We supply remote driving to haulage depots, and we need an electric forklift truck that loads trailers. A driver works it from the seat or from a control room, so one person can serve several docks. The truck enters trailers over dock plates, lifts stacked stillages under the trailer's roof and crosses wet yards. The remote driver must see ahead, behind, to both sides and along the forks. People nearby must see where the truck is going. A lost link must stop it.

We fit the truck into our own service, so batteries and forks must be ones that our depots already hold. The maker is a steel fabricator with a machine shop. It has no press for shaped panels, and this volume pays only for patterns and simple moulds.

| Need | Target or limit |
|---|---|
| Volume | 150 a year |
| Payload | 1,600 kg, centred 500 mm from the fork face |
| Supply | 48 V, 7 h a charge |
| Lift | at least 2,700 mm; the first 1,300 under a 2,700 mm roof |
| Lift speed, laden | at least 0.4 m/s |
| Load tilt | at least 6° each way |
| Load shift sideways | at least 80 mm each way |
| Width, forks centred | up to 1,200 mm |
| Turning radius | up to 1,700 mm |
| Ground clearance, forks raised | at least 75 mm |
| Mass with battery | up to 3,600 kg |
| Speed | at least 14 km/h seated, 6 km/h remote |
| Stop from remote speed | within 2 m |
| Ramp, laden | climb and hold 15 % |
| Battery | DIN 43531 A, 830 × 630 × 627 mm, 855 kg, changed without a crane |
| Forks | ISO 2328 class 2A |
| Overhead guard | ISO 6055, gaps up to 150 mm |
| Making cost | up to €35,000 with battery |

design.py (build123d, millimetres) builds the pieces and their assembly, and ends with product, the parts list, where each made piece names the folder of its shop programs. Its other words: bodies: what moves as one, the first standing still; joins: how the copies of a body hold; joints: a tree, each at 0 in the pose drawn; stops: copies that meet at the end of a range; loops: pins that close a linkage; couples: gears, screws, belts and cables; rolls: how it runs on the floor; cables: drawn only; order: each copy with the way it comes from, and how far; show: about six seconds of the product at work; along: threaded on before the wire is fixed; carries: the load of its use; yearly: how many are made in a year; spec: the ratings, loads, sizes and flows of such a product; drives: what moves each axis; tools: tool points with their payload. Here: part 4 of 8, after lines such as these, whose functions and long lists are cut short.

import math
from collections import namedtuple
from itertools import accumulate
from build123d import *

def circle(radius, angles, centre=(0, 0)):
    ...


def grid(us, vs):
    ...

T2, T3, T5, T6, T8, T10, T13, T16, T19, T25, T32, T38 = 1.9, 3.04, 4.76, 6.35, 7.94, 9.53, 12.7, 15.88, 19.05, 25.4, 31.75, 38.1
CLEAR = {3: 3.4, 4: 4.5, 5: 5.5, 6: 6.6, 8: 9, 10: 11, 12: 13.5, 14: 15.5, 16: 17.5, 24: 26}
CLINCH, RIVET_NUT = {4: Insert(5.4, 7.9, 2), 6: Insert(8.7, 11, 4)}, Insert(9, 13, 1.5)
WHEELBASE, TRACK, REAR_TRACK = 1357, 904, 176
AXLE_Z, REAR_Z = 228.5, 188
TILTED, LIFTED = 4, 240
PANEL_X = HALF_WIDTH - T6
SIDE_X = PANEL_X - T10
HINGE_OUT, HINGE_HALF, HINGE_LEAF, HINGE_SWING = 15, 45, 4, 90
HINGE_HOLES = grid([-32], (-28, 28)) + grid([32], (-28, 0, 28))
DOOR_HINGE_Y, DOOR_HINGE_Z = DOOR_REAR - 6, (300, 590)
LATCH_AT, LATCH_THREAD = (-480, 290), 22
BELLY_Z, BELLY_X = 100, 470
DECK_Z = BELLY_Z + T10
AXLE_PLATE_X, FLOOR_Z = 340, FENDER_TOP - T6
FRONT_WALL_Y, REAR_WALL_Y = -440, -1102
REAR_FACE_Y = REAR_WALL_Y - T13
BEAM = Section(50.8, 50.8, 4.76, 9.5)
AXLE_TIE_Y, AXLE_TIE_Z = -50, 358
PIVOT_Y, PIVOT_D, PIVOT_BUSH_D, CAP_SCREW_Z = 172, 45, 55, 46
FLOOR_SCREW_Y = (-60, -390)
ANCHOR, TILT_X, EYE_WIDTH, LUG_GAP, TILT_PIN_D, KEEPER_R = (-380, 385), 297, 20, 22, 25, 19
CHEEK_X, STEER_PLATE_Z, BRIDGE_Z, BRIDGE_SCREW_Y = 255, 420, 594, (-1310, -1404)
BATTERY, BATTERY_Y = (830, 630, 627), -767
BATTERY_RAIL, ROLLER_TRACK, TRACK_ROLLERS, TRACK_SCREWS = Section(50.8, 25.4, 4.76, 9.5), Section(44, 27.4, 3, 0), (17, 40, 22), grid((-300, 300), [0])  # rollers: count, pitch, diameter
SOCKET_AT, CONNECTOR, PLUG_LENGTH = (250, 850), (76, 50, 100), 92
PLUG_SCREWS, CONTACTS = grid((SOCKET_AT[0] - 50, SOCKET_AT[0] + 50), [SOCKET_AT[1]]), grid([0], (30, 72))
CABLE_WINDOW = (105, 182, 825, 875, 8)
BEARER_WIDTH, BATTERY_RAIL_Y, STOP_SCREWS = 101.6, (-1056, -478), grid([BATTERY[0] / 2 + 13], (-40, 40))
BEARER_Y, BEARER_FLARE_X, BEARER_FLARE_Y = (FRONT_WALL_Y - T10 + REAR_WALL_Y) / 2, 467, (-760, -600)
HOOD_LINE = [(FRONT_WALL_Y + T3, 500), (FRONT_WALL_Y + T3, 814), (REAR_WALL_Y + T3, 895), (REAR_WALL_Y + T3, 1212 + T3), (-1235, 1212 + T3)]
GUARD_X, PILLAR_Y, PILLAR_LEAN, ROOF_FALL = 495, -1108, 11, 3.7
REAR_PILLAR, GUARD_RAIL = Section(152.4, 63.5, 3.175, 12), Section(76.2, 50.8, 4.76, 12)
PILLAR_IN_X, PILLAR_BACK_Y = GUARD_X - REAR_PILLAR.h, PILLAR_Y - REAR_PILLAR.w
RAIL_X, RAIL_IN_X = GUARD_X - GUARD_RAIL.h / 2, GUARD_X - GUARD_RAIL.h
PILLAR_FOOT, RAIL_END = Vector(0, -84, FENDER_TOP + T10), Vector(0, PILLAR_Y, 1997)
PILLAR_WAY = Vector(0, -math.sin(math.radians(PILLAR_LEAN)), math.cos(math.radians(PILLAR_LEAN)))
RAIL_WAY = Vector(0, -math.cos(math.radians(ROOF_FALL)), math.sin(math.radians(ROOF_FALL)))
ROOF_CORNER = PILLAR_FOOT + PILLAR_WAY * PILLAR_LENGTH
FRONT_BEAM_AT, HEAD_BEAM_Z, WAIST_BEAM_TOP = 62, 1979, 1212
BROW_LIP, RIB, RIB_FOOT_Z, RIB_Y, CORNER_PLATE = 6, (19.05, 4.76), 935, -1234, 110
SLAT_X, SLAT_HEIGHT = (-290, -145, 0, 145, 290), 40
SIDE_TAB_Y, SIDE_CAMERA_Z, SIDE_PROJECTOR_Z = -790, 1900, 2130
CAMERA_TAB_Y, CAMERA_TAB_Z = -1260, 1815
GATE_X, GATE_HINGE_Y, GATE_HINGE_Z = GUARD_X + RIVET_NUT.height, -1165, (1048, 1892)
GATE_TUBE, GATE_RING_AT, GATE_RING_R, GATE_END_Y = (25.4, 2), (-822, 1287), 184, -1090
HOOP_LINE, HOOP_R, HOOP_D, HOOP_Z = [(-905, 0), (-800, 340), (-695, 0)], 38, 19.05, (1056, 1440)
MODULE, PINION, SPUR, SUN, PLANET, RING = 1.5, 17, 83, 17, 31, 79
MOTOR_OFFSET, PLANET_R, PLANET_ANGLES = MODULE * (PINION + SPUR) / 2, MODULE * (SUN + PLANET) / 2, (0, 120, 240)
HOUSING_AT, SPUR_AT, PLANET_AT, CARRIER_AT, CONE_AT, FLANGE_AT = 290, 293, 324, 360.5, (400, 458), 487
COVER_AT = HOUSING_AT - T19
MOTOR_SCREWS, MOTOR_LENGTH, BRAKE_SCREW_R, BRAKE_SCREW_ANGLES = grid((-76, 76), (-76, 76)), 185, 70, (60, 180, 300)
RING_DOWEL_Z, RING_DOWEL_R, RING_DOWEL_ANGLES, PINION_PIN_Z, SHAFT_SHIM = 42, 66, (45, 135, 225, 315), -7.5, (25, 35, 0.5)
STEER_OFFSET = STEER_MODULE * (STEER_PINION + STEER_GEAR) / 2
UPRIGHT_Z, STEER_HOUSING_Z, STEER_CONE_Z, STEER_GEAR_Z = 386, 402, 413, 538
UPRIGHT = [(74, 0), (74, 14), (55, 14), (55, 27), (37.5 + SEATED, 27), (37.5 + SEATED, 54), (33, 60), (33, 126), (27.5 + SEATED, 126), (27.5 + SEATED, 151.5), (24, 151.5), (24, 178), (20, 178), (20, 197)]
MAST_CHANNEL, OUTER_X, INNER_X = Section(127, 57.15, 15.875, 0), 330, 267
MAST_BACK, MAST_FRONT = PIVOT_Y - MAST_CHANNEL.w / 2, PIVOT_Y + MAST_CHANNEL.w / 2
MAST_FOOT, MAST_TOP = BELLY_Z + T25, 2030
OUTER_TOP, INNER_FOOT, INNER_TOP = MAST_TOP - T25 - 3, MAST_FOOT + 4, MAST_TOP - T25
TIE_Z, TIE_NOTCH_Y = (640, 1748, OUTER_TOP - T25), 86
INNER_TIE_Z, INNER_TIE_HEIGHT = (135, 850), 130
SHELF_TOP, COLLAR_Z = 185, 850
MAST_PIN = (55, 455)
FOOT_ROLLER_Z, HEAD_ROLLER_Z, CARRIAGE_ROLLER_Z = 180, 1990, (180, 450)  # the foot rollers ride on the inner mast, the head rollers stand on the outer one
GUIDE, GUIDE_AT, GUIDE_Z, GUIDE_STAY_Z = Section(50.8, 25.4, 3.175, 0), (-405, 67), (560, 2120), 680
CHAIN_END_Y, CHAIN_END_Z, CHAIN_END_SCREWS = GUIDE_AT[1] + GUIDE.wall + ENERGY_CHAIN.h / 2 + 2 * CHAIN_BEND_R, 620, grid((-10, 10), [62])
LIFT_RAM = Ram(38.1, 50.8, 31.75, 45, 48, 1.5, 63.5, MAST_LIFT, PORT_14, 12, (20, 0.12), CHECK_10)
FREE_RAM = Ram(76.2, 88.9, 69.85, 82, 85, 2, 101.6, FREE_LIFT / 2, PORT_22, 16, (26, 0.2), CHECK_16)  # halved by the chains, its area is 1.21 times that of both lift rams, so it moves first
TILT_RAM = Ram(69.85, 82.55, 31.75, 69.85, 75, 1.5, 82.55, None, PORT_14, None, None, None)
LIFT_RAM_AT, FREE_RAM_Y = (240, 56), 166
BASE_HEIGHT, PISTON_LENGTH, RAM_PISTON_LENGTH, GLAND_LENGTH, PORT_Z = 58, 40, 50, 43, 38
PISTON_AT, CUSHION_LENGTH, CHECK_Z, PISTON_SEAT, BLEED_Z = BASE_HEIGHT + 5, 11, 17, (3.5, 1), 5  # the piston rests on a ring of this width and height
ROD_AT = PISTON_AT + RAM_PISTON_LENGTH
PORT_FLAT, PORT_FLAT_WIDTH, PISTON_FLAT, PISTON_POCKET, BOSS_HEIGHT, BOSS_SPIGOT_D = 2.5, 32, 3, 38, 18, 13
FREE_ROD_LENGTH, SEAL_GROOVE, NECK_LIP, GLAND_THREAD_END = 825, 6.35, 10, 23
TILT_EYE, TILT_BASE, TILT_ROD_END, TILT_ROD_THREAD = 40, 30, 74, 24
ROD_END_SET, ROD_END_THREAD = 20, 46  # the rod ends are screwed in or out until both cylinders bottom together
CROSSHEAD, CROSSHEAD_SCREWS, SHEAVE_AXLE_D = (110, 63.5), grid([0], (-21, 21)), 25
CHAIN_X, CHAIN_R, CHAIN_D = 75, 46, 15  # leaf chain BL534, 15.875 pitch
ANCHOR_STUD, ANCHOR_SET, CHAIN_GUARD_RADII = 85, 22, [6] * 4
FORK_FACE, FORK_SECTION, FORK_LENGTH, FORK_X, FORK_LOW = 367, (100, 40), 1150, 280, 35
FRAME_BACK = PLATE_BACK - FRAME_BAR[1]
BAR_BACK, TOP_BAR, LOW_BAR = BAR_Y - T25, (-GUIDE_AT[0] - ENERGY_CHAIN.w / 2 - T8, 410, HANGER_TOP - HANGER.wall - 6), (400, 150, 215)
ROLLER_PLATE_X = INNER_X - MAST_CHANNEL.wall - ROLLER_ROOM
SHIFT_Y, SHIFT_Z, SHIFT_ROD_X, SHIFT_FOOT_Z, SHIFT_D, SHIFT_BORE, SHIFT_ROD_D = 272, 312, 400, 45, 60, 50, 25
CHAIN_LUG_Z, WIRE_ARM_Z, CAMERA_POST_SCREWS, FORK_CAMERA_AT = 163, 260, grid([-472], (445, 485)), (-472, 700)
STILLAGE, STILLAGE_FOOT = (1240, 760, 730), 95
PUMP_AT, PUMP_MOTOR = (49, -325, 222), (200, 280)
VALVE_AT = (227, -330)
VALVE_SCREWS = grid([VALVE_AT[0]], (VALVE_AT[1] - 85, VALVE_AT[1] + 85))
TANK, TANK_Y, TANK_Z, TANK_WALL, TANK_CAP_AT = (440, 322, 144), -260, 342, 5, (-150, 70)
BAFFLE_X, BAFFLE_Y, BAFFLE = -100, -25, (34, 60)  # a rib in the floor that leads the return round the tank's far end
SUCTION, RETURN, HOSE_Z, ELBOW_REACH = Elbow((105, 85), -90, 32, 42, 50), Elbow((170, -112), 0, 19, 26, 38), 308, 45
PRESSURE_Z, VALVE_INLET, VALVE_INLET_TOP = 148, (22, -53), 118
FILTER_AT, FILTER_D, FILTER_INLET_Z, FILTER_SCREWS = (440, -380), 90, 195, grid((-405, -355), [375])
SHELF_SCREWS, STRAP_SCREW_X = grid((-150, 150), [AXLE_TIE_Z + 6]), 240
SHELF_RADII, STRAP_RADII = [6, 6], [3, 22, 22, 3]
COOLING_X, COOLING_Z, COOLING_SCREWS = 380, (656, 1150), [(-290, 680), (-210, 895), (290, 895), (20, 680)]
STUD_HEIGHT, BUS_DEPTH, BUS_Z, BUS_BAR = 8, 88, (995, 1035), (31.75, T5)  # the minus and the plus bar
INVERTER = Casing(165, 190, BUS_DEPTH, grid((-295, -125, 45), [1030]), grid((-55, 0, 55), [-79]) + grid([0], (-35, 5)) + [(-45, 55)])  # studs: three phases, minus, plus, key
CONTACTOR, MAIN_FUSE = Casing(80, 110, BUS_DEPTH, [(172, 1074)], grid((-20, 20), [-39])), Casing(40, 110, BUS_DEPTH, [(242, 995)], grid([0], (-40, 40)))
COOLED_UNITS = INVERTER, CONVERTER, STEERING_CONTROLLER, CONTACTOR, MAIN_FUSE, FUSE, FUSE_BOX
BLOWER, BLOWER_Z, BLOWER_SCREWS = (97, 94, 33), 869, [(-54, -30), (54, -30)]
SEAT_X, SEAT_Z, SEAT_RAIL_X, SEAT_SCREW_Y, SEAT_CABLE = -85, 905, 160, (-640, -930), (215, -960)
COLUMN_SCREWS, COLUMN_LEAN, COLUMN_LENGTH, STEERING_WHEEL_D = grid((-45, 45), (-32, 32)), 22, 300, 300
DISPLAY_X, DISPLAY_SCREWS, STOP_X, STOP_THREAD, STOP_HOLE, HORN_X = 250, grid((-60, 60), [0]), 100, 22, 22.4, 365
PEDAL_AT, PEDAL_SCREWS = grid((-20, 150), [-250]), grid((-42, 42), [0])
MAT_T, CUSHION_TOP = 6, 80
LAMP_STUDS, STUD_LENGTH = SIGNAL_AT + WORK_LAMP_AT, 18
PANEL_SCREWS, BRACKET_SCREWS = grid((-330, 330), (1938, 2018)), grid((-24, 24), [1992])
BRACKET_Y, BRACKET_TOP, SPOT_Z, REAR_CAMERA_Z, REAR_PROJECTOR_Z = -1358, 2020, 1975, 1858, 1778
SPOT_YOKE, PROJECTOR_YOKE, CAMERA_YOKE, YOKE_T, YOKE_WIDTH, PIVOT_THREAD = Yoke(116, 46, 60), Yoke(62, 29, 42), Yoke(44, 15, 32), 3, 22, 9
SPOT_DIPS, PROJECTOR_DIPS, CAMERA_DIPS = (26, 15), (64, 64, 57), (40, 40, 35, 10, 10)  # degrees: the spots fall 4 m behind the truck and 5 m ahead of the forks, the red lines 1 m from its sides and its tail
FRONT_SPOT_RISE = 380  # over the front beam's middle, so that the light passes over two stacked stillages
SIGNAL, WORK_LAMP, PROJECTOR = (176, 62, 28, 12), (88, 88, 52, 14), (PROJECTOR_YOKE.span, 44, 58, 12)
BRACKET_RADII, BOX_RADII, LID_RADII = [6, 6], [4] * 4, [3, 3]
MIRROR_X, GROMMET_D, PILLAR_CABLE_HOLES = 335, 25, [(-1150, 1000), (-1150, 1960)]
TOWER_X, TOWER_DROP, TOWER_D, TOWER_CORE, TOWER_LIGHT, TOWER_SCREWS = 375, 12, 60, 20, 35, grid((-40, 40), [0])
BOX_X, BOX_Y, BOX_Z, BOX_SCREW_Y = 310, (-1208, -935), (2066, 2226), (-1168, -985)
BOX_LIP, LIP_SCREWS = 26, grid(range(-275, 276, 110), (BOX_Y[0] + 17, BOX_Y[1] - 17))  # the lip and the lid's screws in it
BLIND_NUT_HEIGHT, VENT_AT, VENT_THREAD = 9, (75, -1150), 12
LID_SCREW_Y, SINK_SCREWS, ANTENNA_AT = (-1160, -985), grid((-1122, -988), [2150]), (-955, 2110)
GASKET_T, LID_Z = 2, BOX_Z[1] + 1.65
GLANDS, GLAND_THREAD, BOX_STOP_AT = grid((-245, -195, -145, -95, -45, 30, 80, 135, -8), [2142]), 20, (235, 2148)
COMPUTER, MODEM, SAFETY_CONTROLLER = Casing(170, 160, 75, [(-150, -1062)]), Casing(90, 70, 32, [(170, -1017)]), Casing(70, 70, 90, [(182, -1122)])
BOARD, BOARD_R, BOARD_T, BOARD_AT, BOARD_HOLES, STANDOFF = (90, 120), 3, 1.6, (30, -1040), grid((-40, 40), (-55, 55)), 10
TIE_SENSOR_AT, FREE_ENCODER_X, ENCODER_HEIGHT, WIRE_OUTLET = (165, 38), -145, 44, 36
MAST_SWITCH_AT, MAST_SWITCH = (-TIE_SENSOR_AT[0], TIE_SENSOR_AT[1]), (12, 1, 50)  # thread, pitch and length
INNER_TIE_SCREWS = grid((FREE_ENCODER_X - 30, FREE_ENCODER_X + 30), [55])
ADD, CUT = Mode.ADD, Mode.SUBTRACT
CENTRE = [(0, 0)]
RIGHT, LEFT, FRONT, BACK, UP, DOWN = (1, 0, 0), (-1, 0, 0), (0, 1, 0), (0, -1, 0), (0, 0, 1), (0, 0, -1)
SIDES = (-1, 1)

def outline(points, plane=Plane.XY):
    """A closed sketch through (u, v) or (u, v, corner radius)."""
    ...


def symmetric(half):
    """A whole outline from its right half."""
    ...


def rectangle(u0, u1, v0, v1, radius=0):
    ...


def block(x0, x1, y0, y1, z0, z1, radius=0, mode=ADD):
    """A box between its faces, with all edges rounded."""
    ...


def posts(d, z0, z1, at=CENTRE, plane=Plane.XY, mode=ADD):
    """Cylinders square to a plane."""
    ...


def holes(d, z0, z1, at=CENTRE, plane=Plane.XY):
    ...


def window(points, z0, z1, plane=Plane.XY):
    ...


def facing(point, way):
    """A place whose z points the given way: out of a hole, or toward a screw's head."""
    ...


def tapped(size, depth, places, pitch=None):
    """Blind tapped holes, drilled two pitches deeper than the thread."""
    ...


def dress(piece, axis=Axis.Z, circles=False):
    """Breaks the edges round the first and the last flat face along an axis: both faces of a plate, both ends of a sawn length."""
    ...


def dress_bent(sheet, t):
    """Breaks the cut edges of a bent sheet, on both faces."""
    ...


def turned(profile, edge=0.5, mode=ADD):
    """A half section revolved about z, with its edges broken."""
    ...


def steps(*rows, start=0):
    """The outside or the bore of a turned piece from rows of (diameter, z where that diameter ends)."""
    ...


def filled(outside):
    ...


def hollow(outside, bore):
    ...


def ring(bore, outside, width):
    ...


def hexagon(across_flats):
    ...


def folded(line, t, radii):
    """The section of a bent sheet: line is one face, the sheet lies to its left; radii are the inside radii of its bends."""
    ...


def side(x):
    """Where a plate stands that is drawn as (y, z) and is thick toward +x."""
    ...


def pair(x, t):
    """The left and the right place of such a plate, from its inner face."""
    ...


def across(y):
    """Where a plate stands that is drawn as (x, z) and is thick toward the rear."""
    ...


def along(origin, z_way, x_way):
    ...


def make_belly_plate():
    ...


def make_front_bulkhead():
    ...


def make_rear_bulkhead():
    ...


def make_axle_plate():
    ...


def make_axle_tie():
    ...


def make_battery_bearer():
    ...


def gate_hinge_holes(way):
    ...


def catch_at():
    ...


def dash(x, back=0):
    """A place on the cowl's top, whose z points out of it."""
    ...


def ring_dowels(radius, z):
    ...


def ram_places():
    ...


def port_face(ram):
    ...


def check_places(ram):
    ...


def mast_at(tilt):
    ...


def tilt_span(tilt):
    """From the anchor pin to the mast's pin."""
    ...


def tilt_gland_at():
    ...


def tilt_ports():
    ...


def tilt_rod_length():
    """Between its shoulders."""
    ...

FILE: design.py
def make_gear_pump():
    x, high, low = SUCTION.at[0] - PUMP_AT[0], HOSE_Z - PUMP_AT[2], PRESSURE_Z - PUMP_AT[2]
    with BuildPart() as part:
        posts(110, 0, 14, plane=Plane.YZ)
        block(10, 115, -44, 44, -54, 54, 12)
        block(x - 24, x + 24, -24, 24, 46, high + 24, 6)  # suction elbow
        posts(SUCTION.hose, -ELBOW_REACH, 0, [(x, high)], Plane.XZ)
        block(x - 16, x + 16, -16, 16, low - 16, -48, 4)  # pressure elbow
        posts(22, 0, 24, [(x, low)], Plane.XZ)
    return part.part


def make_valve_block():
    with BuildPart() as part:
        block(-45, 45, -100, 100, 0, 10)
        for k in range(4):  # inlet with relief valve, lift, tilt and sideshift sections
            block(-45, 45, -70 + 35 * k, -36 + 35 * k, 5, 100, 2)
            posts(30, 100, 150, [(-22, -53 + 35 * k)])
        posts(27, 100, VALVE_INLET_TOP, [VALVE_INLET])
        posts(22, 100, 140, [(22, -18)])  # pressure sensor
        holes(CLEAR[8], 0, 10, [(x - VALVE_AT[0], y - VALVE_AT[1]) for x, y in VALVE_SCREWS])
    return part.part


def make_return_filter():
    """Origin: on the floor under its axis."""
    wall = AXLE_PLATE_X + T25 - FILTER_AT[0]
    screws = [(y - FILTER_AT[1], z) for y, z in FILTER_SCREWS]
    with BuildPart() as part:  # its element comes out upward, under the floor plate
        turned(filled(steps((FILTER_D, 358), start=FILTER_INLET_Z - 28)), 3)
        for z in (FILTER_INLET_Z, HOSE_Z):
            posts(36, -FILTER_D / 2 - 10, 0, [(0, z)], Plane.YZ)
        block(wall, 0, -30, 30, 346, 352)
        block(wall, wall + 6, -38, 38, 346, 388)
        holes(CLEAR[8], wall, wall + 6, screws, Plane.YZ)
    return part.part

def tank_form(wall=0):
    x, y, z = TANK[0] / 2 - wall, TANK[1] / 2 - wall, TANK[2]
    with BuildPart() as part:
        block(-x, x, -y, y, wall, z - wall, 22 - wall)
        with BuildPart(mode=CUT) as rib:
            extrude(outline(rectangle(BAFFLE_X - wall, TANK[0], BAFFLE_Y - BAFFLE[0] / 2 - wall, BAFFLE_Y + BAFFLE[0] / 2 + wall, 16 + wall)), BAFFLE[1] + wall, taper=3)
            fillet(rib.faces().sort_by(Axis.Z)[-1].edges(), 10 + wall)
        fillet(part.edges().sort_by_distance((BAFFLE_X - wall, BAFFLE_Y, wall))[0], 12 - wall)
    return part.part


def make_oil_tank():
    with BuildPart() as part:
        add(tank_form())
        add(tank_form(TANK_WALL), mode=CUT)
        for elbow in (SUCTION, RETURN):
            holes(elbow.hole, 0, TANK_WALL, [elbow.at])
        holes(25, TANK[2] - TANK_WALL, TANK[2], [TANK_CAP_AT])
    return part.part


def tank_elbow(elbow):
    """Spin-welded into the tank's floor. The oil passes sideways under its hood, which keeps a vortex from the suction and spreads the return."""
    low, slot = HOSE_Z - TANK_Z, 0.28 * elbow.hole
    with BuildPart() as part:
        turned(filled(steps((elbow.hose + 4, -3), (elbow.hole + 14, 0), (elbow.hole, TANK_WALL + 20), start=low - elbow.hose / 2 - 2)))
        posts(elbow.hose, 0, ELBOW_REACH, [(0, low)], Plane.YZ)
        holes(elbow.bore + 1, low - elbow.bore / 2 - 1, TANK_WALL + 17)
        holes(elbow.bore, 0, ELBOW_REACH, [(0, low)], Plane.YZ)
        with PolarLocations(0, 2, angular_range=180):
            block(-elbow.hole, elbow.hole, -slot, slot, TANK_WALL + 1, TANK_WALL + 17, mode=CUT)
    return part.part


def make_filler_cap():
    with BuildPart() as part:
        turned(filled([(11.5, -80), (11.5, -12), (13, -TANK_WALL - 1.2), (13, -TANK_WALL - 0.2), (12.4, -TANK_WALL - 0.2), (12.4, 0), (30, 0), (30, 11)]), 1)
    return part.part


def elbow_place(elbow):
    return Pos(elbow.at[0], TANK_Y + elbow.at[1], TANK_Z) * Rot(0, 0, elbow.turn)


def tank_shelf_line():
    back, front, z = FRONT_WALL_Y, AXLE_TIE_Y - BEAM.w / 2, TANK_Z - T3
    return [(back, z + 42), (back, z), (front, z), (front, z + 42)]


def make_tank_shelf():
    with BuildPart() as part:
        extrude(outline(folded(tank_shelf_line(), T3, SHELF_RADII)), STRAP_SCREW_X + 13, both=True)
        holes(CLEAR[5], FRONT_WALL_Y, 0, [(z, x) for x, z in SHELF_SCREWS], Plane.YZ)
        holes(CLINCH[6].hole, -TANK_Z, T3 - TANK_Z, grid([TANK_Y], (-STRAP_SCREW_X, STRAP_SCREW_X)), Plane.XZ)
        for elbow in (SUCTION, RETURN):
            half = elbow.hole / 2 + 10
            window(rectangle(-half, ELBOW_REACH + 5, -half, half, 8), -T3, 0, Plane(side(0).inverse() * elbow_place(elbow)))
    return part.part


def tank_strap_line():
    x, end = TANK[0] / 2, STRAP_SCREW_X + 12
    return [(-end, 0), (-x, 0), (-x, TANK[2]), (x, TANK[2]), (x, 0), (end, 0)]


def make_tank_strap():
    with BuildPart() as part:
        extrude(outline(folded(tank_strap_line(), T2, STRAP_RADII)), 25, both=True)
        holes(CLEAR[6], -T2, 0, grid((-STRAP_SCREW_X, STRAP_SCREW_X), [0]), Plane.XZ)
    return part.part


# Supply and controllers


def make_battery():
    width, depth, height = BATTERY
    with BuildPart() as part:
        extrude(outline(rectangle(-width / 2, width / 2, -depth / 2, depth / 2, 8)), height)
        window(rectangle(6 - width / 2, width / 2 - 6, 6 - depth / 2, depth / 2 - 6, 3), height - 60, height)
        with Locations((0, 0, height - 46)):
            with GridLocations(203, 102, 4, 6):  # 24 cells
                Box(199, 98, 30)
                with Locations((0, 0, 20)):
                    Cylinder(16, 14)
    return part.part


def make_battery_socket():
    length, width, height = CONNECTOR
    with BuildPart() as part:
        block(-62, 62, -20, 20, 0, 5)
        block(-length / 2, length / 2, -width / 2, width / 2, 0, height, 4)
        holes(20, 0, length / 2, CONTACTS, Plane.YZ)
        holes(CLEAR[6], 0, 5, [(x - SOCKET_AT[0], 0) for x, _ in PLUG_SCREWS])
    return part.part


def make_battery_plug():
    length, width, height = CONNECTOR
    end = length / 2 + PLUG_LENGTH
    with BuildPart() as part:  # its handle is pulled toward the open door
        block(end - 10, end + 55, -8, 8, 16, height - 2, 6)
        block(end, end + 40, -8, 8, 26, height - 12, mode=CUT)
        block(length / 2, end, -width / 2, width / 2, 13, height, 4)
        posts(20, 4, length / 2 + 4, CONTACTS, Plane.YZ)
    return part.part


def unit_screws(unit):
    return [(u + s * (unit.width / 2 - 10), v + s * (unit.height / 2 + 8)) for u, v in unit.places for s in SIDES]


def cooled_screws():
    return [p for unit in COOLED_UNITS for p in unit_screws(unit)]


def bus_studs(unit):
    """The terminals that a bus bar is screwed to."""
    return [(u, v) for u, v in unit.studs if unit.depth == BUS_DEPTH and unit.places[0][1] + v in BUS_Z]


def cased_unit(unit, screw):
    """A bought box on a flange, with its terminals."""
    x, y = unit.width / 2, unit.height / 2
    with BuildPart() as part:
        extrude(outline(rectangle(-x, x, -y - 16, y + 16, 4)), 4)
        block(-x, x, -y, y, 0, unit.depth, 3)
        for at in unit.studs:
            posts(18, 0, unit.depth + STUD_HEIGHT, [at])
        for at in bus_studs(unit):
            holes(8, unit.depth - STUD_HEIGHT, unit.depth + STUD_HEIGHT, [at])
        holes(CLEAR[screw], 0, 4, unit_screws(unit._replace(places=CENTRE)))
    return part.part


def make_inverter():
    with BuildPart() as part:
        add(cased_unit(INVERTER, 6))
        with Locations((0, 0, 19)):
            with GridLocations(11, 0, 13, 1):  # the blower's air rises between the fins of its base
                Box(8, INVERTER.height, 28, mode=CUT)
    return part.part


def blower_screws():
    return [(x + u, BLOWER_Z + v) for x, _ in INVERTER.places for u, v in BLOWER_SCREWS]


def make_blower():
    width, height, depth = BLOWER
    with BuildPart() as part:  # it draws from the wheel well
        extrude(outline(symmetric([(width / 2, -height / 2, 30), (width / 2, height / 2, 2)])), depth)
        with BuildSketch():
            with Locations((0, BLOWER_SCREWS[0][1])):
                SlotCenterToCenter(2 * BLOWER_SCREWS[1][0], 10)
        extrude(amount=4)
        holes(64, 3, depth)
        block(6 - width / 2, width / 2 - 6, 0, height / 2, 4, depth - 3, mode=CUT)
        posts(36, 0, depth - 6)
        holes(CLEAR[4], 0, 4, BLOWER_SCREWS)
    return part.part


def terminal_x(unit, k):
    return [x + unit.studs[k][0] for x, _ in unit.places]


def bus_bar_holes():
    return terminal_x(INVERTER, 4) + terminal_x(CONTACTOR, 0)


def fuse_link_holes():
    return terminal_x(CONTACTOR, 1) + terminal_x(MAIN_FUSE, 1)


def copper_bar(at):
    width, t = BUS_BAR
    with BuildPart() as part:
        block(at[0] - 14, at[-1] + 14, -width / 2, width / 2, 0, t)
        holes(CLEAR[8], 0, t, grid(at, [0]))
    return part.part


def make_bus_bar():
    return copper_bar(bus_bar_holes())


def make_fuse_link():
    return copper_bar(fuse_link_holes())


def make_cooling_plate():
    with BuildPart() as part:
        extrude(outline(rectangle(-COOLING_X, COOLING_X, *COOLING_Z, 12)), T10)
        holes(CLEAR[8], 0, T10, COOLING_SCREWS)
        window(rectangle(*CABLE_WINDOW), 0, T10)
        holes(6, 0, T10, cooled_screws())
        holes(4, 0, T10, blower_screws())
    return part.part


# Driver's place


def floor_screws():
    return [(s * (AXLE_PLATE_X + T25 / 2), y) for s in SIDES for y in FLOOR_SCREW_Y]


def floor_outline():
    x = AXLE_PLATE_X + T25 - 2
    return symmetric([(SIDE_X - 8, -418, 5), (SIDE_X - 8, -235, 5), (x, -235, 10), (x, -45, 5), (330, -45), (330, -72)])


def pedal_screws():
    return [(x + u, y + v) for x, y in PEDAL_AT for u, v in PEDAL_SCREWS]


def make_floor_plate():
    with BuildPart() as part:
        extrude(outline(floor_outline()), T6)
        holes(CLEAR[8], 0, T6, floor_screws())
        holes(6, 0, T6, pedal_screws())
        holes(90, 0, T6, [(TANK_CAP_AT[0], TANK_Y + TANK_CAP_AT[1])])  # the filler cap, under the mat
        holes(40, 0, T6, [(SEAT_X, -105)])  # cable way
        dress(part)
    return part.part


def make_floor_mat():
    with BuildPart() as part:
        extrude(outline(floor_outline()), MAT_T)
        holes(18, 0, MAT_T, floor_screws()[1::2])
        for x, y in floor_screws()[::2]:
            window(rectangle(x - 30, x + 30, y - 15, y + 30), 0, MAT_T)
        for x, y in PEDAL_AT:
            window(rectangle(x - 54, x + 54, y - 54, y + 74, 5), 0, MAT_T)
        holes(40, 0, MAT_T, [(SEAT_X, -105)])
    return part.part


def make_pedal():
    with BuildPart() as part:
        extrude(outline(rectangle(-52, 52, -52, 72, 6)), 4)
        extrude(outline([(-48, 2), (40, 2), (30, 45), (98, 112, 4), (88, 122, 4), (-48, 18, 4)], Plane.YZ), 32, both=True)
        holes(CLEAR[6], 0, 4, PEDAL_SCREWS)
    return part.part


def hood_top(y):
    (y0, z0), (y1, z1) = HOOD_LINE[1:3]
    return z0 + (z1 - z0) * (y - y0) / (y1 - y0)


def make_seat_rail():
    with BuildPart() as part:
        extrude(outline([(-600, hood_top(-600)), (-600, SEAT_Z, 10), (-965, SEAT_Z, 5), (-965, hood_top(-965))]), T8)
        holes(8, 0, T8, grid(SEAT_SCREW_Y, [SEAT_Z - 15]))
        dress(part)
    return part.part


def make_seat():
    """Origin: under its middle line, on the rails."""
    with BuildPart() as part:
        for s in SIDES:
            block(*sorted((s * (SEAT_RAIL_X + T8), s * (SEAT_RAIL_X + T8 + 4))), -950, -615, -26, 10)
        block(-190, 190, -985, -600, 0, 32, 8)
        block(-225, 225, -1000, -550, 16, CUSHION_TOP, 28)
        for s in SIDES:
            block(*sorted((s * 165, s * 236)), -985, -590, 32, CUSHION_TOP + 28, 30)
        back = Plane((0, -935, 90), x_dir=RIGHT, z_dir=(0, -math.cos(math.radians(8)), -math.sin(math.radians(8))))
        with BuildPart():
            extrude(outline(symmetric([(205, -45, 50), (240, 230, 300), (205, 375, 80), (0, 432, 420)]), back), 96)
            fillet(faces().sort_by(Axis.Y)[0].edges() + faces().sort_by(Axis.Y)[-1].edges(), 34)
        holes(CLEAR[8], -200, 200, grid(SEAT_SCREW_Y, [-15]), Plane.YZ)
    return part.part


def make_armrest():
    top = CUSHION_TOP + 165
    with BuildPart() as part:
        block(236, 256, -960, -880, CUSHION_TOP - 30, top - 40, 6)
        block(240, 350, -970, -620, top - 55, top, 22)
        block(235, 365, -660, -520, top - 65, top - 5, 18)
        posts(12, top - 10, top + 45, grid((265, 300, 335), [-570]))  # lift, tilt and sideshift levers
        with Locations(*[(x, -570, top + 50) for x in (265, 300, 335)]):
            Sphere(13)
    return part.part


def column_head():
    return Pos(0, 0, 30) * Rot(COLUMN_LEAN, 0, 0) * Pos(0, 0, COLUMN_LENGTH)


def make_steering_column():
    with BuildPart() as part:
        extrude(outline(rectangle(-56, 56, -43, 43, 8)), 5)
        block(-34, 34, -40, 40, 0, 55, 8)
        loft([outline(rectangle(-w, w, -d, d, 16), Plane(column_head() * Pos(0, 0, z))) for z, w, d in ((-COLUMN_LENGTH, 30, 30), (-110, 34, 34), (0, 55, 48))])
        holes(20.1, -50, 0, plane=Plane(column_head()))
        holes(34.1, -50, -30, plane=Plane(column_head()))
        holes(CLEAR[6], 0, 5, COLUMN_SCREWS)
    return part.part


def make_steering_wheel():
    r = STEERING_WHEEL_D / 2 - 14
    with BuildPart() as part:
        turned(filled(steps((34, -30.05), (20, 2), (84, 42), start=-49.95)), 0)
        with Locations((0, 0, 34)):
            Torus(r, 14)
            with PolarLocations(r / 2 + 6, 3, 30):
                Box(r - 20, 26, 12)
        with Locations((*circle(r - 34, [150])[0], 36)):  # knob
            add(Solid.revolve(outline([(0, 0), (7, 0), (7, 22), (22, 34, 10), (22, 62, 14), (0, 62)], Plane.XZ).face(), 360, Axis.Z))
    return part.part


def make_display():
    with BuildPart() as part:
        extrude(outline(rectangle(-72, 72, -30, 30, 8)), 4)
        extrude(outline([(-28, 2), (28, 2), (52, 105, 6), (26, 112, 6)], Plane.YZ), 50, both=True)
        holes(CLEAR[6], 0, 4, DISPLAY_SCREWS)
    return part.part


def make_stop_button():
    with BuildPart() as part:
        turned(filled(steps((20, -12), (STOP_THREAD, 0), (30, 8), (18, 18), (40, 30), start=-40)), 1.5)
    return part.part


def make_horn():
    with BuildPart() as part:
        turned(filled(steps((8, 0), (40, 22), (72, 40), start=-6)), 1)
    return part.part


def make_mirror():
    with BuildPart() as part:
        posts(6, -16, 0)
        posts(22, 0, 16)
        extrude(outline([(-100, 12, 14), (100, 12, 14), (85, 80, 45), (0, 98, 200), (-85, 80, 45)], Plane.XZ), 18, both=True)
    return part.part


# Lamps, cameras and the roof box


def stud():
    posts(8, -STUD_LENGTH, 0)


def lamp_body(width, height, depth, radius):
    with BuildPart() as part:
        stud()
        extrude(outline(rectangle(-width / 2, width / 2, -height / 2, height / 2, radius)), depth)
        fillet(part.faces().filter_by(Axis.Z).sort_by(SortBy.AREA)[-2].outer_wire().edges(), 3)
    return part.part


def lamp_lens(width, height, depth, radius, t=6):
    with BuildPart() as part:
        extrude(outline(rectangle(4 - width / 2, width / 2 - 4, 4 - height / 2, height / 2 - 4, radius), Plane.XY.offset(depth)), t)
        fillet(part.faces().sort_by(Axis.Z)[-1].edges(), min(t, radius) - 1)
    return part.part


def yoke(size):
    """A swivel bracket: a screw through each ear clamps the lamp or camera at its aim."""
    x, half, top = size.span / 2, YOKE_WIDTH / 2, size.reach + YOKE_WIDTH / 2
    with BuildPart() as part:
        extrude(outline(folded([(x, top), (x, YOKE_T), (-x, YOKE_T), (-x, top)], YOKE_T, [2, 2]), Plane.XZ), half, both=True)
        extrude(outline([(-half, 0), (half, 0), (half, top, half - 1), (-half, top, half - 1)], Plane.YZ), size.span, both=True, mode=Mode.INTERSECT)
        holes(CLEAR[5], -size.span, size.span, [(0, size.reach)], Plane.YZ)
        stud()
    return part.part


def pivot_holes(size):
    for s in SIDES:
        holes(5, *sorted((s * size.span / 2, s * (size.span / 2 - PIVOT_THREAD))), [(0, size.pivot)], Plane.YZ)


def make_zone_projector():
    width, height, depth, radius = PROJECTOR
    with BuildPart() as part:
        extrude(outline(rectangle(-width / 2, width / 2, -height / 2, height / 2, radius)), depth)
        fillet(part.faces().sort_by(Axis.Z)[0].edges(), 3)
        pivot_holes(PROJECTOR_YOKE)
    return part.part


def make_spot_body():
    with BuildPart() as part:
        turned(filled([(30, 0), (52, 30), (52, 62), (56, 62), (56, 78)]), 1.5)
        posts(YOKE_WIDTH, -SPOT_YOKE.span / 2, SPOT_YOKE.span / 2, [(0, SPOT_YOKE.pivot)], Plane.YZ)
        pivot_holes(SPOT_YOKE)
    return part.part


def make_spot_lens():
    with BuildPart() as part:
        with BuildSketch(Plane.XZ):
            with BuildLine():
                Polyline((0, 96), (0, 78), (49, 78))
                TangentArc((0, 96), (49, 78), tangent=(1, 0))
            make_face()
        revolve(axis=Axis.Z)
    return part.part


def tower_axis():
    """The top of the signal tower's base, seen from its flange."""
    return facing((0, 16, TOWER_D / 2 + 6), FRONT)


def make_tower_base():
    with BuildPart() as part:
        extrude(outline(rectangle(-48, 48, -14, 14, 5)), 4)
        block(-16, 16, -12, 12, 0, 20)
        for d, low, high in ((TOWER_D, -32, 0), (TOWER_CORE, 0, 3 * TOWER_LIGHT), (TOWER_D - 4, 3 * TOWER_LIGHT, 3 * TOWER_LIGHT + 3)):
            posts(d, low, high, plane=Plane(tower_axis()))
        holes(CLEAR[5], 0, 4, TOWER_SCREWS)
    return part.part


def tower_light(level):
    with BuildPart() as part:
        turned([(r, z + level * TOWER_LIGHT) for r, z in ring(TOWER_CORE, TOWER_D, TOWER_LIGHT)], 1.5)
    return part.part


def make_camera():
    half = CAMERA_YOKE.span / 2
    with BuildPart() as part:
        block(-half, half, -half, half, 0, 30, 3)
        pivot_holes(CAMERA_YOKE)
        turned(filled(steps((24, 40), (32, 52), start=28)), 1)
        holes(24, 49, 52)
    return part.part


def sensor_bracket_line():
    y = PILLAR_BACK_Y - T2
    return [(y, 1972), (y, BRACKET_TOP), (BRACKET_Y, BRACKET_TOP), (BRACKET_Y, REAR_PROJECTOR_Z - 30)]


def make_sensor_bracket():
    with BuildPart() as part:
        extrude(outline(folded(sensor_bracket_line(), T5, BRACKET_RADII)), 38, both=True)
        holes(CLEAR[5], PILLAR_BACK_Y - 10, PILLAR_BACK_Y, [(z, x) for x, z in BRACKET_SCREWS], Plane.YZ)
        holes(12, BRACKET_Y, BRACKET_Y + T5, [(z, x) for x, z in BRACKET_SCREWS], Plane.YZ)  # for the key
        holes(CLEAR[8], BRACKET_Y, BRACKET_Y + T5, grid((SPOT_Z, REAR_CAMERA_Z, REAR_PROJECTOR_Z), [0]), Plane.YZ)
        dress_bent(part, T5)
    return part.part


def box_screws():
    return grid((SLAT_X[0], SLAT_X[-1]), BOX_SCREW_Y)


def kit_screws():
    return [p for unit in (COMPUTER, MODEM, SAFETY_CONTROLLER) for p in unit_screws(unit)]


def board_screws():
    return [(BOARD_AT[0] + u, BOARD_AT[1] + v) for u, v in BOARD_HOLES]


def roof_box_line():
    (back, front), (low, high) = BOX_Y, BOX_Z
    return [(back + BOX_LIP, high), (back, high), (back, low), (front, low), (front, high), (front - BOX_LIP, high)]


def make_roof_box():
    back, (low, high) = BOX_Y[0], BOX_Z
    with BuildPart() as part:  # the screws through its floor and its left end are set in sealant
        extrude(outline(folded(roof_box_line(), T3, BOX_RADII)), BOX_X, both=True)
        for d, at in ((CLEAR[6], box_screws()), (4.2, board_screws()), (CLINCH[4].hole, kit_screws()), (VENT_THREAD + 0.4, [VENT_AT])):
            holes(d, -low - T3, -low, [(y, x) for x, y in at], Plane.XZ)
        holes(CLINCH[4].hole, -high, T3 - high, [(y, x) for x, y in LIP_SCREWS], Plane.XZ)
        holes(GLAND_THREAD + 0.4, back, back + T3, [(z, x) for x, z in GLANDS], Plane.YZ)
        holes(STOP_HOLE, back, back + T3, [BOX_STOP_AT[::-1]], Plane.YZ)
        dress_bent(part, T3)
    return part.part


def make_box_end():
    (back, front), (low, high) = BOX_Y, BOX_Z
    with BuildPart() as part:  # it is welded in all round, and ground flush with the lips
        extrude(outline(rectangle(back + T3, front - T3, low + T3, high - T3, 5)), T8)
        block(back + BOX_LIP + 0.2, front - BOX_LIP - 0.2, high - T3, high, 0, T8)
        holes(CLEAR[8], 0, T8, [ANTENNA_AT])
        tapped(4, 11, [facing((y, high, T8 / 2), FRONT) for y in LID_SCREW_Y])
    return part.part


def make_heat_sink_end():
    with BuildPart() as part:
        add(make_box_end())
        holes(4, 0, T8, SINK_SCREWS)
    return part.part


def box_lid_line():
    back, front, high = BOX_Y[0] - 4, BOX_Y[1] + 4, LID_Z
    return [(back, high - 16), (back, high), (front, high), (front, high - 16)]


def lid_screws():
    return grid((T8 / 2 - BOX_X, BOX_X - T8 / 2), LID_SCREW_Y) + LIP_SCREWS


def make_box_lid():
    with BuildPart() as part:
        extrude(outline(folded(box_lid_line(), T2, LID_RADII)), BOX_X + 4, both=True)
        holes(CLEAR[4], -LID_Z - T2, -LID_Z, [(y, x) for x, y in lid_screws()], Plane.XZ)
        dress_bent(part, T2)
    return part.part


def make_lid_gasket():
    back, front = BOX_Y
    with BuildPart() as part:
        extrude(outline(rectangle(-BOX_X - 2, BOX_X + 2, back - 1, front + 1, 2)), GASKET_T)
        window(rectangle(12 - BOX_X, BOX_X - 12, back + BOX_LIP, front - BOX_LIP, 4), 0, GASKET_T)
        holes(CLEAR[4], 0, GASKET_T, lid_screws())
    return part.part


def make_heat_sink():
    with BuildPart() as part:
        block(-76, 76, -58, 58, 0, 4)
        with Locations((0, 0, 13)):
            with GridLocations(11, 0, 11, 1):
                Box(3, 116, 20)
        holes(CLEAR[4], 0, 4, grid((-67, 67), [0]))
    return part.part


def make_antenna():
    with BuildPart() as part:
        stud()
        block(-13, 13, -16, 16, 0, 40, 3)
        with Locations(Pos(0, 0, 27) * Rot(-90, 0, 0)):
            add(Solid.revolve(outline([(0, 0), (11, 0), (11, 90), (10, 92), (10, 290, 7), (0, 290)], Plane.XZ).face(), 360, Axis.Z))
    return part.part


def cable_gland(d, at):
    with BuildPart() as part:  # drawn tightened, as one with its sealing insert
        posts(GLAND_THREAD, -9, 0)
        extrude(outline(hexagon(24)), 5)
        turned(filled(steps((23, 24), start=5)), 3)
        holes(14, -9, 12)
        holes(d, 12, 24, at)
    return part.part


def make_box_vent():
    with BuildPart() as part:  # it lets the box breathe, and drains it through the cross hole
        posts(VENT_THREAD, -10, 0)
        extrude(outline(hexagon(17)), 7)
        holes(6, -10, 4)
        holes(2, -VENT_THREAD, VENT_THREAD, [(0, -T3 - 1)], Plane.YZ)
    return part.part


def make_vent_nut():
    with BuildPart() as part:
        add(ring_nut(VENT_THREAD, 17, 6))
        block(-17, 17, -1.5, 1.5, 0, 2, mode=CUT)
    return part.part


def ring_nut(d, flats, height):
    with BuildPart() as part:
        extrude(outline(hexagon(flats)), height)
        holes(d, 0, height)
    return part.part


def grommet(hole, wall):
    with BuildPart() as part:
        turned(hollow(steps((hole + 7, -wall), (hole, 0), (hole + 7, 3), start=-wall - 3), steps((round(0.64 * hole), 3), start=-wall - 3)), 1)
    return part.part


def make_interface_board():
    with BuildPart() as part:
        extrude(outline(rectangle(-BOARD[0] / 2, BOARD[0] / 2, -BOARD[1] / 2, BOARD[1] / 2, BOARD_R)), BOARD_T)
        holes(3.2, 0, BOARD_T, BOARD_HOLES)
    return part.part


def mast_sensor(height):
    with BuildPart() as part:
        extrude(outline(rectangle(-38, 38, -20, 20, 4)), 4)
        block(-22, 22, -20, 20, 0, height, 3)
        holes(CLEAR[6], 0, 4, grid((-30, 30), [0]))
    return part.part


def make_mast_switch():
    d, _, length = MAST_SWITCH
    with BuildPart() as part:  # it sees the inner mast's top tie until that rises
        turned(filled(steps((9, -length), (d, 0), start=-length - 12)), 0.5)
    return part.part


# Standard screws and nuts


def cap_screw(d, length):
    with BuildPart() as part:
        head = {3: 5.5, 4: 7, 5: 8.5, 6: 10, 8: 13, 10: 16, 12: 18, 16: 24}[d]
        turned(filled([(d / 2, -length), (d / 2, 0), (head / 2, 0, 0), (head / 2, d)]), d / 12)
        window(hexagon({3: 2.5, 4: 3, 5: 4, 6: 5, 8: 6, 10: 8, 12: 10, 16: 14}[d]), 0.45 * d, d)
    return part.part


def button_screw(d, length):
    head, height, key = {4: (7.6, 2.2, 2.5), 5: (9.5, 2.75, 3), 6: (10.5, 3.3, 4), 8: (14, 4.4, 5)}[d]
    with BuildPart() as part:
        turned(filled([(d / 2, -length), (d / 2, 0), (head / 2, 0, 0), (head / 2, 0.15 * height), (0.45 * head, 0.4 * height), (0.2 * head + 0.4, height)]), d / 12)
        window(hexagon(key), 0.4 * height, height)
    return part.part


def sunk_screw(d, length):
    with BuildPart() as part:
        turned(filled([(d / 2, -length), (d / 2, -0.62 * d), (1.12 * d, 0)]), d / 12)
        window(hexagon({5: 3, 6: 4, 8: 5, 10: 6, 12: 8}[d]), -0.4 * d, 0)
    return part.part


def hexagon_head(d, height):
    flats = {5: 8, 8: 13, 10: 16, 12: 18, 14: 21, 16: 24, 24: 36}[d]
    extrude(outline(hexagon(flats)), height)
    turned(filled([(flats / 2, 0), (0.58 * flats, 0.06 * flats), (0.58 * flats, height - 0.06 * flats), (flats / 2, height)]), 0, Mode.INTERSECT)


def bolt(d, length):
    with BuildPart() as part:
        hexagon_head(d, {8: 5.3, 10: 6.4, 12: 7.5, 14: 8.8, 24: 15}[d])
        turned(filled([(d / 2, -length), (d / 2, 0, 0)]), 0.6)
    return part.part


def nut(d, height):
    with BuildPart() as part:
        hexagon_head(d, height)
        holes(d, 0, height)
    return part.part


def lock_nut(d):
    metal, height, collar = {5: (4.7, 6.2, 7.5), 8: (6.8, 9.2, 12.2), 10: (8.4, 11.4, 15)}[d]
    with BuildPart() as part:
        hexagon_head(d, metal)
        turned(filled([(collar / 2, metal), (0.43 * collar, height)]), 0)
        holes(d, 0, height)
    return part.part


def clinch_nut(d):
    size = CLINCH[d]
    with BuildPart() as part:
        turned(hollow(steps((size.hole, 0), (size.head, size.height), start=-0.9), steps((d, size.height), start=-0.9)), 0)
    return part.part


def make_blind_nut():
    size = CLINCH[4]
    with BuildPart() as part:
        turned(filled(steps((size.hole, 0), (size.head, BLIND_NUT_HEIGHT), start=-0.9)), 0)
        holes(4, -0.9, BLIND_NUT_HEIGHT - 2)
    return part.part


def make_rivet_nut():
    size = RIVET_NUT
    with BuildPart() as part:  # drawn without the bulge that setting raises behind the wall
        turned(hollow(steps((size.hole, 0), (size.head, size.height), start=-15), steps((6, size.height), start=-15)), 0.3)
    return part.part


def pin(d, length):
    with BuildPart() as part:
        turned(filled(steps((d, length))), d / 12)
    return part.part


def o_ring(bore, cord):
    with BuildPart() as part:
        Torus((bore + cord) / 2, cord / 2)
    return part.part



FLIP = Rot(180, 0, 0)


def up(z):
    return Pos(0, 0, z)


def behind(y, at):
    return [across(y) * Pos(u, v) for u, v in at]


def within(frames, places):
    return [frame * place for frame in frames for place in places]


def sideways(x, at, ways=SIDES):
    """Places on both sides of the truck whose z points outward; with a negative x, inward."""
    return [facing((s * abs(x), y, z), (s * math.copysign(1, x), 0, 0)) for s in ways for y, z in at]


def mount(point, way):
    """A place on a plate for a yoke, with its pivot level."""
    return along(point, way, Vector(UP).cross(Vector(way)))


def aimed(size, mounts, dips):
    return [place * up(size.reach) * Rot(dip, 0, 0) * up(-size.pivot) for place, dip in zip(mounts, dips)]


def yoke_screws(size, mounts):
    return within(mounts, sideways(size.span / 2 + YOKE_T, [(0, size.reach)]))


DRIVES = [along((0, 0, AXLE_Z), way, BACK) for way in (LEFT, RIGHT)]
MOTORS = within(DRIVES, [Pos(MOTOR_OFFSET, 0, COVER_AT)])
BRAKES = within(MOTORS, [up(-MOTOR_LENGTH) * FLIP])
PLANETS = within(DRIVES, [Pos(*circle(PLANET_R, [a])[0], PLANET_AT) * Rot(0, 0, a * (1 + SUN / PLANET)) for a in PLANET_ANGLES])
WHEEL_BEARINGS = within(DRIVES, [up(CONE_AT[0]), up(CONE_AT[1]) * FLIP])
STEERING = Pos(0, -WHEELBASE, 0)
UPRIGHT_END = STEERING * up(UPRIGHT_Z + UPRIGHT[-1][1])
HUBS = [STEERING * along((0, 0, REAR_Z), way, UP) for way in (LEFT, RIGHT)]
BRIDGE_TOP = BRIDGE_Z + T16
GEARMOTOR = STEERING * Pos(STEER_OFFSET, 0, BRIDGE_TOP)
PINIONS = within(MOTORS, [up(SPUR_AT - 1 - COVER_AT)])
RING_DOWELS = within(DRIVES, ring_dowels(RING_DOWEL_R + 0.5, HOUSING_AT + RING_DOWEL_Z))
MAST = mast_at(TILTED)
LIFT_RAMS = [MAST * Pos(x, y, MAST_FOOT) * Rot(0, 0, 180 * (x > 0)) for x, y in ram_places()]
FREE_LIFT_RAM = MAST * Pos(0, FREE_RAM_Y, SHELF_TOP)
LIFT_GLANDS = within(LIFT_RAMS, [up(ROD_AT + LIFT_RAM.stroke)])
FREE_GLAND = FREE_LIFT_RAM * up(ROD_AT + FREE_RAM.stroke)
BLEEDERS = [place * facing((ram.neck / 2, 0, BLEED_Z - NECK_LIP), RIGHT) for ram, places in ((LIFT_RAM, LIFT_GLANDS), (FREE_RAM, [FREE_GLAND])) for place in places]
FREE_ROD = FREE_LIFT_RAM * up(ROD_AT + LIFTED / 2)
CHECKS = {"Lift": within(within(LIFT_RAMS, [up(PISTON_AT)]), check_places(LIFT_RAM)), "Free lift": within([FREE_ROD * up(-RAM_PISTON_LENGTH)], check_places(FREE_RAM))}
HEAD = FREE_ROD * up(FREE_ROD_LENGTH)
SHEAVES = [HEAD * facing((s * CHAIN_X, 0, CROSSHEAD[1] / 2), (s, 0, 0)) for s in SIDES]
CARRIAGE = MAST * up(LIFTED)
CARRIAGE_STOP = MAST * Pos(0, PIVOT_Y, MAST_TOP)
STUBS = [frame * along((s * x, PIVOT_Y, z), (s, 0, 0), FRONT) for frame, x, heights in ((MAST, INNER_X, [FOOT_ROLLER_Z]), (CARRIAGE, ROLLER_PLATE_X, CARRIAGE_ROLLER_Z)) for s in SIDES for z in heights]
ANCHOR_SEATS = [MAST * Pos(s * CHAIN_X, FREE_RAM_Y - CHAIN_R + 4, COLLAR_Z + T19) for s in SIDES] + [CARRIAGE * Pos(s * CHAIN_X, FREE_RAM_Y + CHAIN_R, CHAIN_LUG_Z + T38) for s in SIDES]
ANCHORS = within(ANCHOR_SEATS, [up(ANCHOR_SET)])
TILT_CYLINDERS = [along((s * TILT_X, *ANCHOR), tilt_span(TILTED), RIGHT) for s in SIDES]
TILT_BARRELS = within(TILT_CYLINDERS, [up(TILT_EYE) * Rot(0, 0, 90)])  # ports down
TILT_GLANDS = within(TILT_BARRELS, [up(tilt_gland_at())])
TILT_RODS = within(TILT_CYLINDERS, [up(tilt_span(TILTED).length - TILT_ROD_END - ROD_END_SET - tilt_rod_length())])
LUG_X = [s * TILT_X + x for s in SIDES for x in (-LUG_GAP / 2 - T13, LUG_GAP / 2)]
TILT_PINS = [along((s * (TILT_X - LUG_GAP / 2 - T13), *ANCHOR), (-s, 0, 0), BACK) for s in SIDES] + [MAST * along((s * (TILT_X + LUG_GAP / 2 + T13), *MAST_PIN), (s, 0, 0), FRONT) for s in SIDES]
PORT_BOSSES = within(TILT_BARRELS, [facing((TILT_RAM.tube / 2, 0, z), RIGHT) for z in tilt_ports()])
FITTINGS, FREE_FITTING = within(LIFT_RAMS, [port_face(LIFT_RAM)]) + within(PORT_BOSSES, [up(BOSS_HEIGHT)]), FREE_LIFT_RAM * port_face(FREE_RAM)
GUIDE_FOOT = MAST * Pos(*GUIDE_AT, GUIDE_Z[0])

CHAIN_END = CARRIAGE * along((-TOP_BAR[0] - T8, CHAIN_END_Y, CHAIN_END_Z), LEFT, BACK)
HEIGHT_ENCODERS = [MAST * Pos(*TIE_SENSOR_AT, TIE_Z[1] + T25), MAST * along((FREE_ENCODER_X, MAST_BACK, INNER_TIE_Z[0] + INNER_TIE_SCREWS[0][1]), FRONT, RIGHT)]
TILT_SENSORS = [MAST * Pos(s * TIE_SENSOR_AT[0], TIE_SENSOR_AT[1], TIE_Z[0] + T25) for s in SIDES]
TILT_SENSOR = TILT_SENSORS[0]
SWITCH_FACE = MAST * Pos(*MAST_SWITCH_AT, OUTER_TOP)
SHIFT = CARRIAGE * along((0, SHIFT_Y, SHIFT_Z), RIGHT, FRONT)
LOAD = [CARRIAGE * Pos(0, FORK_FACE + 21, FORK_LOW + FORK_SECTION[1] + k * STILLAGE[2]) for k in (0, 1)]
ROOF_UP, HOOD_UP = Vector(0, RAIL_WAY.Z, -RAIL_WAY.Y), Vector(0, hood_top(0) - hood_top(1), 1)
FRONT_PILLARS = [along(PILLAR_FOOT + Vector(s * RAIL_X, 0, 0), PILLAR_WAY, (0, PILLAR_WAY.Z, -PILLAR_WAY.Y)) for s in SIDES]
ROOF_RAILS, RIB_OUT = [along(ROOF_CORNER + Vector(s * RAIL_X, 0, 0), RAIL_WAY, ROOF_UP) for s in SIDES], (GUARD_RAIL.h + RIB[1]) / 2
FRONT_BEAM = along(ROOF_CORNER + RAIL_WAY * FRONT_BEAM_AT - Vector(RAIL_IN_X, 0, 0), RIGHT, ROOF_UP)
REAR_PILLARS = [(s * (GUARD_X - REAR_PILLAR.h / 2), PILLAR_Y - REAR_PILLAR.w / 2) for s in SIDES]
HINGES = [Pos(s * (GATE_X + HINGE_OUT), GATE_HINGE_Y, z) * Rot(0, 180 * (s < 0), 0) for s in SIDES for z in GATE_HINGE_Z] + [Pos(PANEL_X + HINGE_OUT, DOOR_HINGE_Y, z) for z in DOOR_HINGE_Z]
LEAF_SCREWS, FLAP_SCREWS = ([facing((HINGE_LEAF - HINGE_OUT + T6 * (way > 0), u, v), RIGHT) for u, v in HINGE_HOLES if u * way > 0] for way in SIDES)
CATCHES = within(FRONT_PILLARS, [along((-GUARD_RAIL.w / 2, 0, catch_at()), LEFT, FRONT)])
MIRROR = FRONT_BEAM * along((-GUARD_RAIL.w / 2, 0, RAIL_IN_X + MIRROR_X), LEFT, UP)
RIVET_NUTS = [*sideways(GUARD_X, gate_hinge_holes(-1)), MIRROR]
TOWER = FRONT_BEAM * along((-TOWER_DROP, GUARD_RAIL.h / 2, RAIL_IN_X + TOWER_X), FRONT, UP)
BEARERS = [Pos(0, BEARER_Y, DECK_Z) * Rot(0, 0, a) for a in (180, 0)]
BATTERY_STOPS = within(BEARERS, [up(BEAM.h)])
ROLLER_TRACKS = [Pos(0, y, DECK_Z + BATTERY_RAIL.h) for y in BATTERY_RAIL_Y]
BATTERY_SOCKET = along((SOCKET_AT[0], REAR_WALL_Y, SOCKET_AT[1]), FRONT, RIGHT)
GATES = [side(s * (GATE_X - GATE_TUBE[0] / 2)) for s in SIDES]
HOOP_X = GATE_X - GATE_TUBE[0] - HOOP_D / 2
LATCH = along((SIDE_X, *LATCH_AT), RIGHT, FRONT)
COOLED_Y, LAMP_Y, BOX_FLOOR = REAR_FACE_Y - T10, PILLAR_BACK_Y - T2, BOX_Z[0] + T3
BUS_Y, TERMINALS = COOLED_Y - BUS_DEPTH - STUD_HEIGHT, [(x, z) for z in BUS_Z for x in bus_bar_holes()[::-1]] + grid(fuse_link_holes(), BUS_Z[1:])
HORN = dash(HORN_X) * up(-T3 - T6) * FLIP
SEAT, STEERING_WHEEL = Pos(SEAT_X, 0, SEAT_Z), dash(SEAT_X) * column_head()
SINK = along((-BOX_X, (SINK_SCREWS[0][0] + SINK_SCREWS[1][0]) / 2, SINK_SCREWS[0][1]), LEFT, FRONT)
SPOT_POST = FRONT_BEAM * along((0, -GUARD_RAIL.h / 2, RAIL_IN_X), BACK, DOWN)
SPOT_MOUNTS = [mount((0, BRACKET_Y, SPOT_Z), BACK), SPOT_POST * Pos(0, FRONT_SPOT_RISE, T8)]
PROJECTOR_MOUNTS = [*[mount((s * RAIL_IN_X, SIDE_TAB_Y, SIDE_PROJECTOR_Z), (s, 0, 0)) for s in SIDES], mount((0, BRACKET_Y, REAR_PROJECTOR_Z), BACK)]
CAMERA_MOUNTS = [*[mount((s * RAIL_IN_X, SIDE_TAB_Y, SIDE_CAMERA_Z), (s, 0, 0)) for s in SIDES], mount((0, BRACKET_Y, REAR_CAMERA_Z), BACK),
                 mount((0, CAMERA_TAB_Y, CAMERA_TAB_Z), FRONT), CARRIAGE * mount((FORK_CAMERA_AT[0], FRAME_BACK, FORK_CAMERA_AT[1]), FRONT)]
(SPOT, FRONT_SPOT), PROJECTORS, CAMERAS = aimed(SPOT_YOKE, SPOT_MOUNTS, SPOT_DIPS), aimed(PROJECTOR_YOKE, PROJECTOR_MOUNTS, PROJECTOR_DIPS), aimed(CAMERA_YOKE, CAMERA_MOUNTS, CAMERA_DIPS)
YOKE_SCREWS = yoke_screws(SPOT_YOKE, SPOT_MOUNTS[:1]) + yoke_screws(PROJECTOR_YOKE, PROJECTOR_MOUNTS) + yoke_screws(CAMERA_YOKE, CAMERA_MOUNTS) + yoke_screws(SPOT_YOKE, SPOT_MOUNTS[1:])
ANTENNAS = [along((s * BOX_X, *ANTENNA_AT), (s, 0, 0), (0, s, 0)) for s in SIDES]
STOP_BUTTONS = [dash(STOP_X), *behind(BOX_Y[0], [BOX_STOP_AT])]
STUD_NUTS = [place * up(-t) * FLIP for places, t in (
    (behind(LAMP_Y, LAMP_STUDS), T2), (SPOT_MOUNTS[:1] + PROJECTOR_MOUNTS + CAMERA_MOUNTS[:4], T5), (CAMERA_MOUNTS[4:] + ANTENNAS + SPOT_MOUNTS[1:], T8)) for place in places]


def put(piece, places):
    return [place * piece for place in places]


if __name__ == "__main__":
    assembly = Compound(children=[
        # Frame
        up(BELLY_Z) * make_belly_plate(),  # Belly plate-1
        across(FRONT_WALL_Y) * make_front_bulkhead(),  # Front bulkhead-1
        across(REAR_WALL_Y) * make_rear_bulkhead(),  # Rear bulkhead-1
        *put(make_axle_plate(), pair(AXLE_PLATE_X, T25)),  # Axle plate
        along((-AXLE_PLATE_X, AXLE_TIE_Y, AXLE_TIE_Z), RIGHT, BACK) * make_axle_tie(),  # Axle tie-1
        BEARERS[0] * make_battery_bearer(),  # Battery bearer-1
